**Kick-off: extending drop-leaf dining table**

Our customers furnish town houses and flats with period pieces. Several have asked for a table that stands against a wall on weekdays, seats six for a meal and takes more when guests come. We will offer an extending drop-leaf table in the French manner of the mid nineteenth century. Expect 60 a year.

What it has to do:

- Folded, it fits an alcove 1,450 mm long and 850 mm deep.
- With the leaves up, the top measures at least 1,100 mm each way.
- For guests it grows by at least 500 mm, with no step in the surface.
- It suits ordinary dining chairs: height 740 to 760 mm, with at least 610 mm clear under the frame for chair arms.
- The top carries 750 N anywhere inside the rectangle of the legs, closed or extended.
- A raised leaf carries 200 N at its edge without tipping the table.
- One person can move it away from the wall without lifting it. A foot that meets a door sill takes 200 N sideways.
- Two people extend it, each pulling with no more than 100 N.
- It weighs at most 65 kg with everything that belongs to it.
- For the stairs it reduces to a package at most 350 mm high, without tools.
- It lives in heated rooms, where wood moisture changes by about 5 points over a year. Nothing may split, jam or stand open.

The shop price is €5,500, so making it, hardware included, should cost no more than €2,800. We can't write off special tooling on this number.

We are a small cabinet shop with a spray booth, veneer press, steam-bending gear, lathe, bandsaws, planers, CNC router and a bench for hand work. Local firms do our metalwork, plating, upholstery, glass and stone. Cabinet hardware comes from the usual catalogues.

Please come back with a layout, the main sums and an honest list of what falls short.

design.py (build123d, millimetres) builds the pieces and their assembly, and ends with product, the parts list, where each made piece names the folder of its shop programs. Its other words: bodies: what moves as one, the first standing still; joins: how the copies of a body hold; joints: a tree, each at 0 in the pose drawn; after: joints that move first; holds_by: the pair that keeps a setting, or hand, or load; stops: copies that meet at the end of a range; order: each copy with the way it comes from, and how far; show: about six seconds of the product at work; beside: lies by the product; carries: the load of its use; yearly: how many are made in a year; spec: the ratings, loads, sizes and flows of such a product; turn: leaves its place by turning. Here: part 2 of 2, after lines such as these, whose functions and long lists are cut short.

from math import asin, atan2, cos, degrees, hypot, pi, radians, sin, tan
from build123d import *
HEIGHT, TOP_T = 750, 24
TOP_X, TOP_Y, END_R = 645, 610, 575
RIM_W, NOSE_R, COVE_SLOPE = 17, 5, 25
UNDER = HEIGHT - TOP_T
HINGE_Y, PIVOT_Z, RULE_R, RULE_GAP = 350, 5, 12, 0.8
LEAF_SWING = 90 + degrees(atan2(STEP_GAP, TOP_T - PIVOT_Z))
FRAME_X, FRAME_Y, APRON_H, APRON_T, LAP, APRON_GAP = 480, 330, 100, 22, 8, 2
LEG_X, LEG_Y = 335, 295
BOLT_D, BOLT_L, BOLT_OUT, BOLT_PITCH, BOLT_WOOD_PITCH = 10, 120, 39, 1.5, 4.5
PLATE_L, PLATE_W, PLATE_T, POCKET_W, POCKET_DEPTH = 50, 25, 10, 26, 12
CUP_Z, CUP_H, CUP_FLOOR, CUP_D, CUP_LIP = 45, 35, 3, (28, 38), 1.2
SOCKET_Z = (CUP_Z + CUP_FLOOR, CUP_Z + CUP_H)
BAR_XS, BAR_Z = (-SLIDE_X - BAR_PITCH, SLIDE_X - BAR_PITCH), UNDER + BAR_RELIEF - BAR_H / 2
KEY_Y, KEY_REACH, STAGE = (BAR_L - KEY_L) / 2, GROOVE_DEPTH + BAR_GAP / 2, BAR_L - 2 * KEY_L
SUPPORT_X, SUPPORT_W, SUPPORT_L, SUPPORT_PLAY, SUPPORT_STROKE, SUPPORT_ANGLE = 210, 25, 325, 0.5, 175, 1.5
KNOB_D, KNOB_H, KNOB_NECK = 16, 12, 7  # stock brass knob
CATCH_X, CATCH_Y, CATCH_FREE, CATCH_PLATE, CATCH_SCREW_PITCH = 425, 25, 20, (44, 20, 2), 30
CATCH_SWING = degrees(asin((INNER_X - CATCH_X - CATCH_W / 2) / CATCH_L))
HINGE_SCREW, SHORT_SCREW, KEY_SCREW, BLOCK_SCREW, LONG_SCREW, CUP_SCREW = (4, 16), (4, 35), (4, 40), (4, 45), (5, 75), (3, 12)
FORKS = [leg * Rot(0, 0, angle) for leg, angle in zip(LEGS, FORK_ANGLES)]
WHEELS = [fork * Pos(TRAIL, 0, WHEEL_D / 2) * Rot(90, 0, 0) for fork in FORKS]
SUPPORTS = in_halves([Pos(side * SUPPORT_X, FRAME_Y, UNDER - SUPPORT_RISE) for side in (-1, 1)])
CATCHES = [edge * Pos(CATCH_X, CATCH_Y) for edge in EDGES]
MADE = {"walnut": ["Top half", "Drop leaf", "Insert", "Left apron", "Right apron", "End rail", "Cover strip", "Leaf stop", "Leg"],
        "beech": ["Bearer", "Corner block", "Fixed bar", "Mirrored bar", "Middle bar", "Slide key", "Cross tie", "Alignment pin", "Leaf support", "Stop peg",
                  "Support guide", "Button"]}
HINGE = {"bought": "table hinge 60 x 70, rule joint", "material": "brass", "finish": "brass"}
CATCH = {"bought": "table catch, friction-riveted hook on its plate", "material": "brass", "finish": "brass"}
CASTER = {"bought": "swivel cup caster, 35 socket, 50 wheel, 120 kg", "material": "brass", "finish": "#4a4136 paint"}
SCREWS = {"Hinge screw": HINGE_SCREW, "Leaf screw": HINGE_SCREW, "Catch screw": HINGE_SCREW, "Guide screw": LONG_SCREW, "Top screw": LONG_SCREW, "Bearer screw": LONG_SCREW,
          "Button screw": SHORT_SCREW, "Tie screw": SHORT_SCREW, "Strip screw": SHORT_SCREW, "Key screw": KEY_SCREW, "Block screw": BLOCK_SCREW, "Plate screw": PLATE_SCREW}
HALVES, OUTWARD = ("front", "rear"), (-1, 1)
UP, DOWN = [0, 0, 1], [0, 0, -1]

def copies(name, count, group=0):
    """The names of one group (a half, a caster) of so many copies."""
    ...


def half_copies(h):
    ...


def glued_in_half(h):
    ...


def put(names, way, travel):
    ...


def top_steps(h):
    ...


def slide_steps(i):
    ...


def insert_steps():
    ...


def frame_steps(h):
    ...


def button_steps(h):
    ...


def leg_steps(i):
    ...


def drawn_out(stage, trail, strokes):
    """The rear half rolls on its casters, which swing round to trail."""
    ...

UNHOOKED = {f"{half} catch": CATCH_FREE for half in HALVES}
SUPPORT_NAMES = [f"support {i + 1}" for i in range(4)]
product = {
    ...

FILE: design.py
    "pieces": {
        **{name: {"folder": name.lower().replace(" ", "_"), "material": wood, "finish": wood} for wood, names in MADE.items() for name in names},
        "Leg plate": {"folder": "leg_plate", "material": "mild steel S235", "finish": "zinc steel",
                      "threads": [{"male": False, "d": BOLT_D, "pitch": BOLT_PITCH, "from": [0, 0, 0], "to": [0, 0, PLATE_T]}]},
        "Hanger bolt": {"bought": f"hanger bolt M{BOLT_D} x {BOLT_L}", "material": "steel", "finish": "zinc steel",
                        "threads": [{"male": True, "d": BOLT_D, "pitch": pitch, "from": [0, 0, 0], "to": [0, 0, z]}
                                    for pitch, z in ((BOLT_PITCH, BOLT_OUT), (-BOLT_WOOD_PITCH, BOLT_OUT - BOLT_L))]},
        "Support knob": {"bought": f"cabinet knob {KNOB_D} mm, with a wood-screw shank", "material": "brass", "finish": "brass",
                         "threads": [{"male": True, "d": HINGE_SCREW[0], "pitch": -1.8, "from": [0, 0, 0], "to": [0, 0, -HINGE_SCREW[1]]}]},
        "Hinge short flap": HINGE, "Hinge long flap": HINGE, "Caster cup": CASTER, "Caster fork": CASTER, "Caster wheel": CASTER,
        "Catch plate": CATCH, "Catch hook": CATCH, "Catch keeper": {**CATCH, "bought": "table catch keeper, stud on a plate"},
        **{name: {"bought": f"WOOD {d}x{length}"} for name, (d, length) in SCREWS.items()},
        "Caster screw": {"bought": "WOOD {}x{}".format(*CUP_SCREW), "finish": "blackened steel"}},
    "bodies": {
        "front half": half_copies(0),
        "middle bars": [*copies("Middle bar", 2), *copies("Slide key", 4, 1), "Cross tie-1", *copies("Tie screw", 4)],
        "rear half": half_copies(1),
        **{f"{half} leaf": [f"Drop leaf-{h + 1}", *copies("Hinge long flap", 4, h), *copies("Leaf screw", 12, h)] for h, half in enumerate(HALVES)},
        **{name: [f"Leaf support-{i + 1}", f"Support knob-{i + 1}"] for i, name in enumerate(SUPPORT_NAMES)},
        **{f"{half} catch": [f"Catch hook-{h + 1}"] for h, half in enumerate(HALVES)},
        **{f"insert catch {i + 1}": [f"Catch hook-{i + 3}"] for i in range(2)},
        **{f"{part} {i + 1}": [f"Caster {part}-{i + 1}"] for part in ("fork", "wheel") for i in range(4)}},
    "joins": glued_in_half(0) + glued_in_half(1),
    "joints": [
        # Shut, each half's hook holds the other's keeper; drawn out, it holds a keeper of the insert, whose own hooks hold the halves' keepers
        *[{"name": name, "type": "slide", "on": on, "moves": moves, "at": [0, 0, BAR_Z], "axis": [0, 1, 0], "range": [0, STAGE], "after": UNHOOKED,
           "holds_by": ["Catch hook-2", "Catch keeper-1"]} for name, on, moves in (("first stage", "front half", "middle bars"), ("second stage", "middle bars", "rear half"))],
        *[{"name": f"{half} catch", "type": "hinge", "on": f"{half} half", "moves": f"{half} catch", "at": list(at.position), "axis": UP, "range": [0, CATCH_SWING],
           "holds_by": [f"Catch hook-{h + 1}", f"Catch plate-{h + 1}"]} for h, (half, at) in enumerate(zip(HALVES, CATCHES))],
        *[{"name": f"insert catch {i + 1}", "type": "hinge", "on": "front half", "moves": f"insert catch {i + 1}", "at": list(at.position), "axis": DOWN,
           "holds_by": [f"Catch hook-{i + 3}", f"Catch plate-{i + 3}"]} for i, at in enumerate(CATCHES[2:])],
        # A raised leaf lies level on both of its drawn-out supports
        *[{"name": f"{half} leaf", "type": "hinge", "on": f"{half} half", "moves": f"{half} leaf", "at": [0, s * HINGE_Y, UNDER + PIVOT_Z], "axis": [s, 0, 0], "range": [0, LEAF_SWING],
           "holds_by": [f"Leaf support-{2 * h + 1}", f"Drop leaf-{h + 1}"]} for h, (half, s) in enumerate(zip(HALVES, OUTWARD))],
        *[{"name": name, "type": "slide", "on": f"{HALVES[i // 2]} half", "moves": name, "at": list(at.position), "axis": list((at * Rot(SUPPORT_ANGLE, 0, 0)).y_axis.direction),
           "range": [0, SUPPORT_STROKE], "after": {f"{HALVES[i // 2]} leaf": 90}} for i, (name, at) in enumerate(zip(SUPPORT_NAMES, SUPPORTS))],
        *[{"name": f"swivel {i + 1}", "type": "hinge", "on": f"{HALVES[i // 2]} half", "moves": f"fork {i + 1}", "at": list(at.position + (0, 0, CUP_Z)), "axis": UP} for i, at in enumerate(FORKS)],
        *[{"name": f"wheel {i + 1}", "type": "hinge", "on": f"fork {i + 1}", "moves": f"wheel {i + 1}", "at": list(at.position), "axis": list(at.z_axis.direction)} for i, at in enumerate(WHEELS)]],
    "stops": [
        # The tops stop the two stages together; while one stage is open, the other can go 2 further in, to the end rail
        *[{"joint": stage, "at": 0, "between": ["Top half-2", "Top half-1"]} for stage in ("first stage", "second stage")],
        *[{"joint": f"{half} catch", "at": at, "between": [f"Catch hook-{h + 1}", f"{other}-{2 - h}"]} for h, half in enumerate(HALVES)
          for at, other in ((0, "Catch keeper"), (CATCH_SWING, "Left apron"))],
        {"joint": "first stage", "at": STAGE, "between": ["Slide key-5", "Slide key-1"]},
        {"joint": "second stage", "at": STAGE, "between": ["Slide key-3", "Slide key-7"]},
        *[{"joint": f"{half} leaf", "at": at, "between": [f"Drop leaf-{h + 1}", other]} for h, half in enumerate(HALVES)
          for at, other in ((0, f"Leaf stop-{2 * h + 1}"), (LEAF_SWING, f"Top half-{h + 1}"))],
        *[{"joint": name, "at": at, "between": [f"Leaf support-{i + 1}", other]} for i, name in enumerate(SUPPORT_NAMES)
          for at, other in ((0, f"Stop peg-{i + 1}"), (SUPPORT_STROKE, f"Top half-{i // 2 + 1}"))]],
    # The table is built face down with its leaves flat; the directions are those of the standing table
    "order": [
        *top_steps(0), {"group": "rear top", "steps": top_steps(1)}, put("@rear top", (0, 1, 0), 50),
        put(copies("Catch keeper", 2), DOWN, 20),
        *[put([f"Catch plate-{h + 1}", f"Catch hook-{h + 1}"], DOWN, 20) | {"turn": {"at": list(at.position), "axis": UP, "angle": CATCH_FREE}} for h, at in enumerate(CATCHES[:2])],
        put(copies("Catch screw", 8), DOWN, 25),
        *[step for h in (0, 1) for step in ({"group": f"slide {h + 1}", "steps": slide_steps(h)}, put(f"@slide {h + 1}", DOWN, 80))],
        put(copies("Top screw", 4), DOWN, 80), put("Cross tie-1", DOWN, 30), put(copies("Tie screw", 4), DOWN, 40),
        *[step for h, half in enumerate(HALVES) for step in ({"group": f"{half} frame", "steps": frame_steps(h)}, put(f"@{half} frame", DOWN, 280),
                                                             put(copies("Bearer screw", 4, h), DOWN, 80), *button_steps(h))],
        *[step for i in range(4) for step in ({"group": f"leg {i + 1}", "steps": leg_steps(i)}, put(f"@leg {i + 1}", DOWN, 50))],
        {"group": "insert", "steps": insert_steps()}, put("@insert", UP, 50)],
    "beside": ["Insert-1"],
    "show": [
        {"move": {"front leaf": 90, "rear leaf": 90}, "seconds": 1.5},
        {"move": {name: SUPPORT_STROKE for name in SUPPORT_NAMES} | UNHOOKED, "seconds": 1},
        {"move": drawn_out(STAGE, -90, 1), "seconds": 2},
        {"move": drawn_out(0, 90, 2), "seconds": 1.5}],
    "carries": [{"on": ["Top half-1", "Top half-2"], "newtons": 750}],

    # Size without the insert, mass with it
    # 200 N on a raised leaf puts up to 270 N where a drawn-out support has its nose, and its tail pushes the top up; a caster that meets a sill takes 200 N
    "spec": {"size": [2 * TOP_X, 2 * (HINGE_Y + TOP_T - PIVOT_Z), HEIGHT], "grams": 56000,
             "loads": [{"on": "Leaf support-1", "newtons": 270, "way": DOWN, "at": [SUPPORT_X, -FRAME_Y - SUPPORT_STROKE, UNDER]},
                       {"on": "Top half-1", "newtons": 335, "way": UP, "at": [SUPPORT_X, SUPPORT_L - FRAME_Y - SUPPORT_STROKE, UNDER]},
                       {"on": "Leg-1", "newtons": 200, "way": [0, 1, 0], "at": [LEG_X, -LEG_Y, SOCKET_Z[0]]},
                       {"on": "Drop leaf-1", "newtons": 200, "way": [0, 1, 0], "at": [0, -HINGE_Y - TOP_T + PIVOT_Z, UNDER + PIVOT_Z - TOP_Y + HINGE_Y + RIM_W]}]},
}
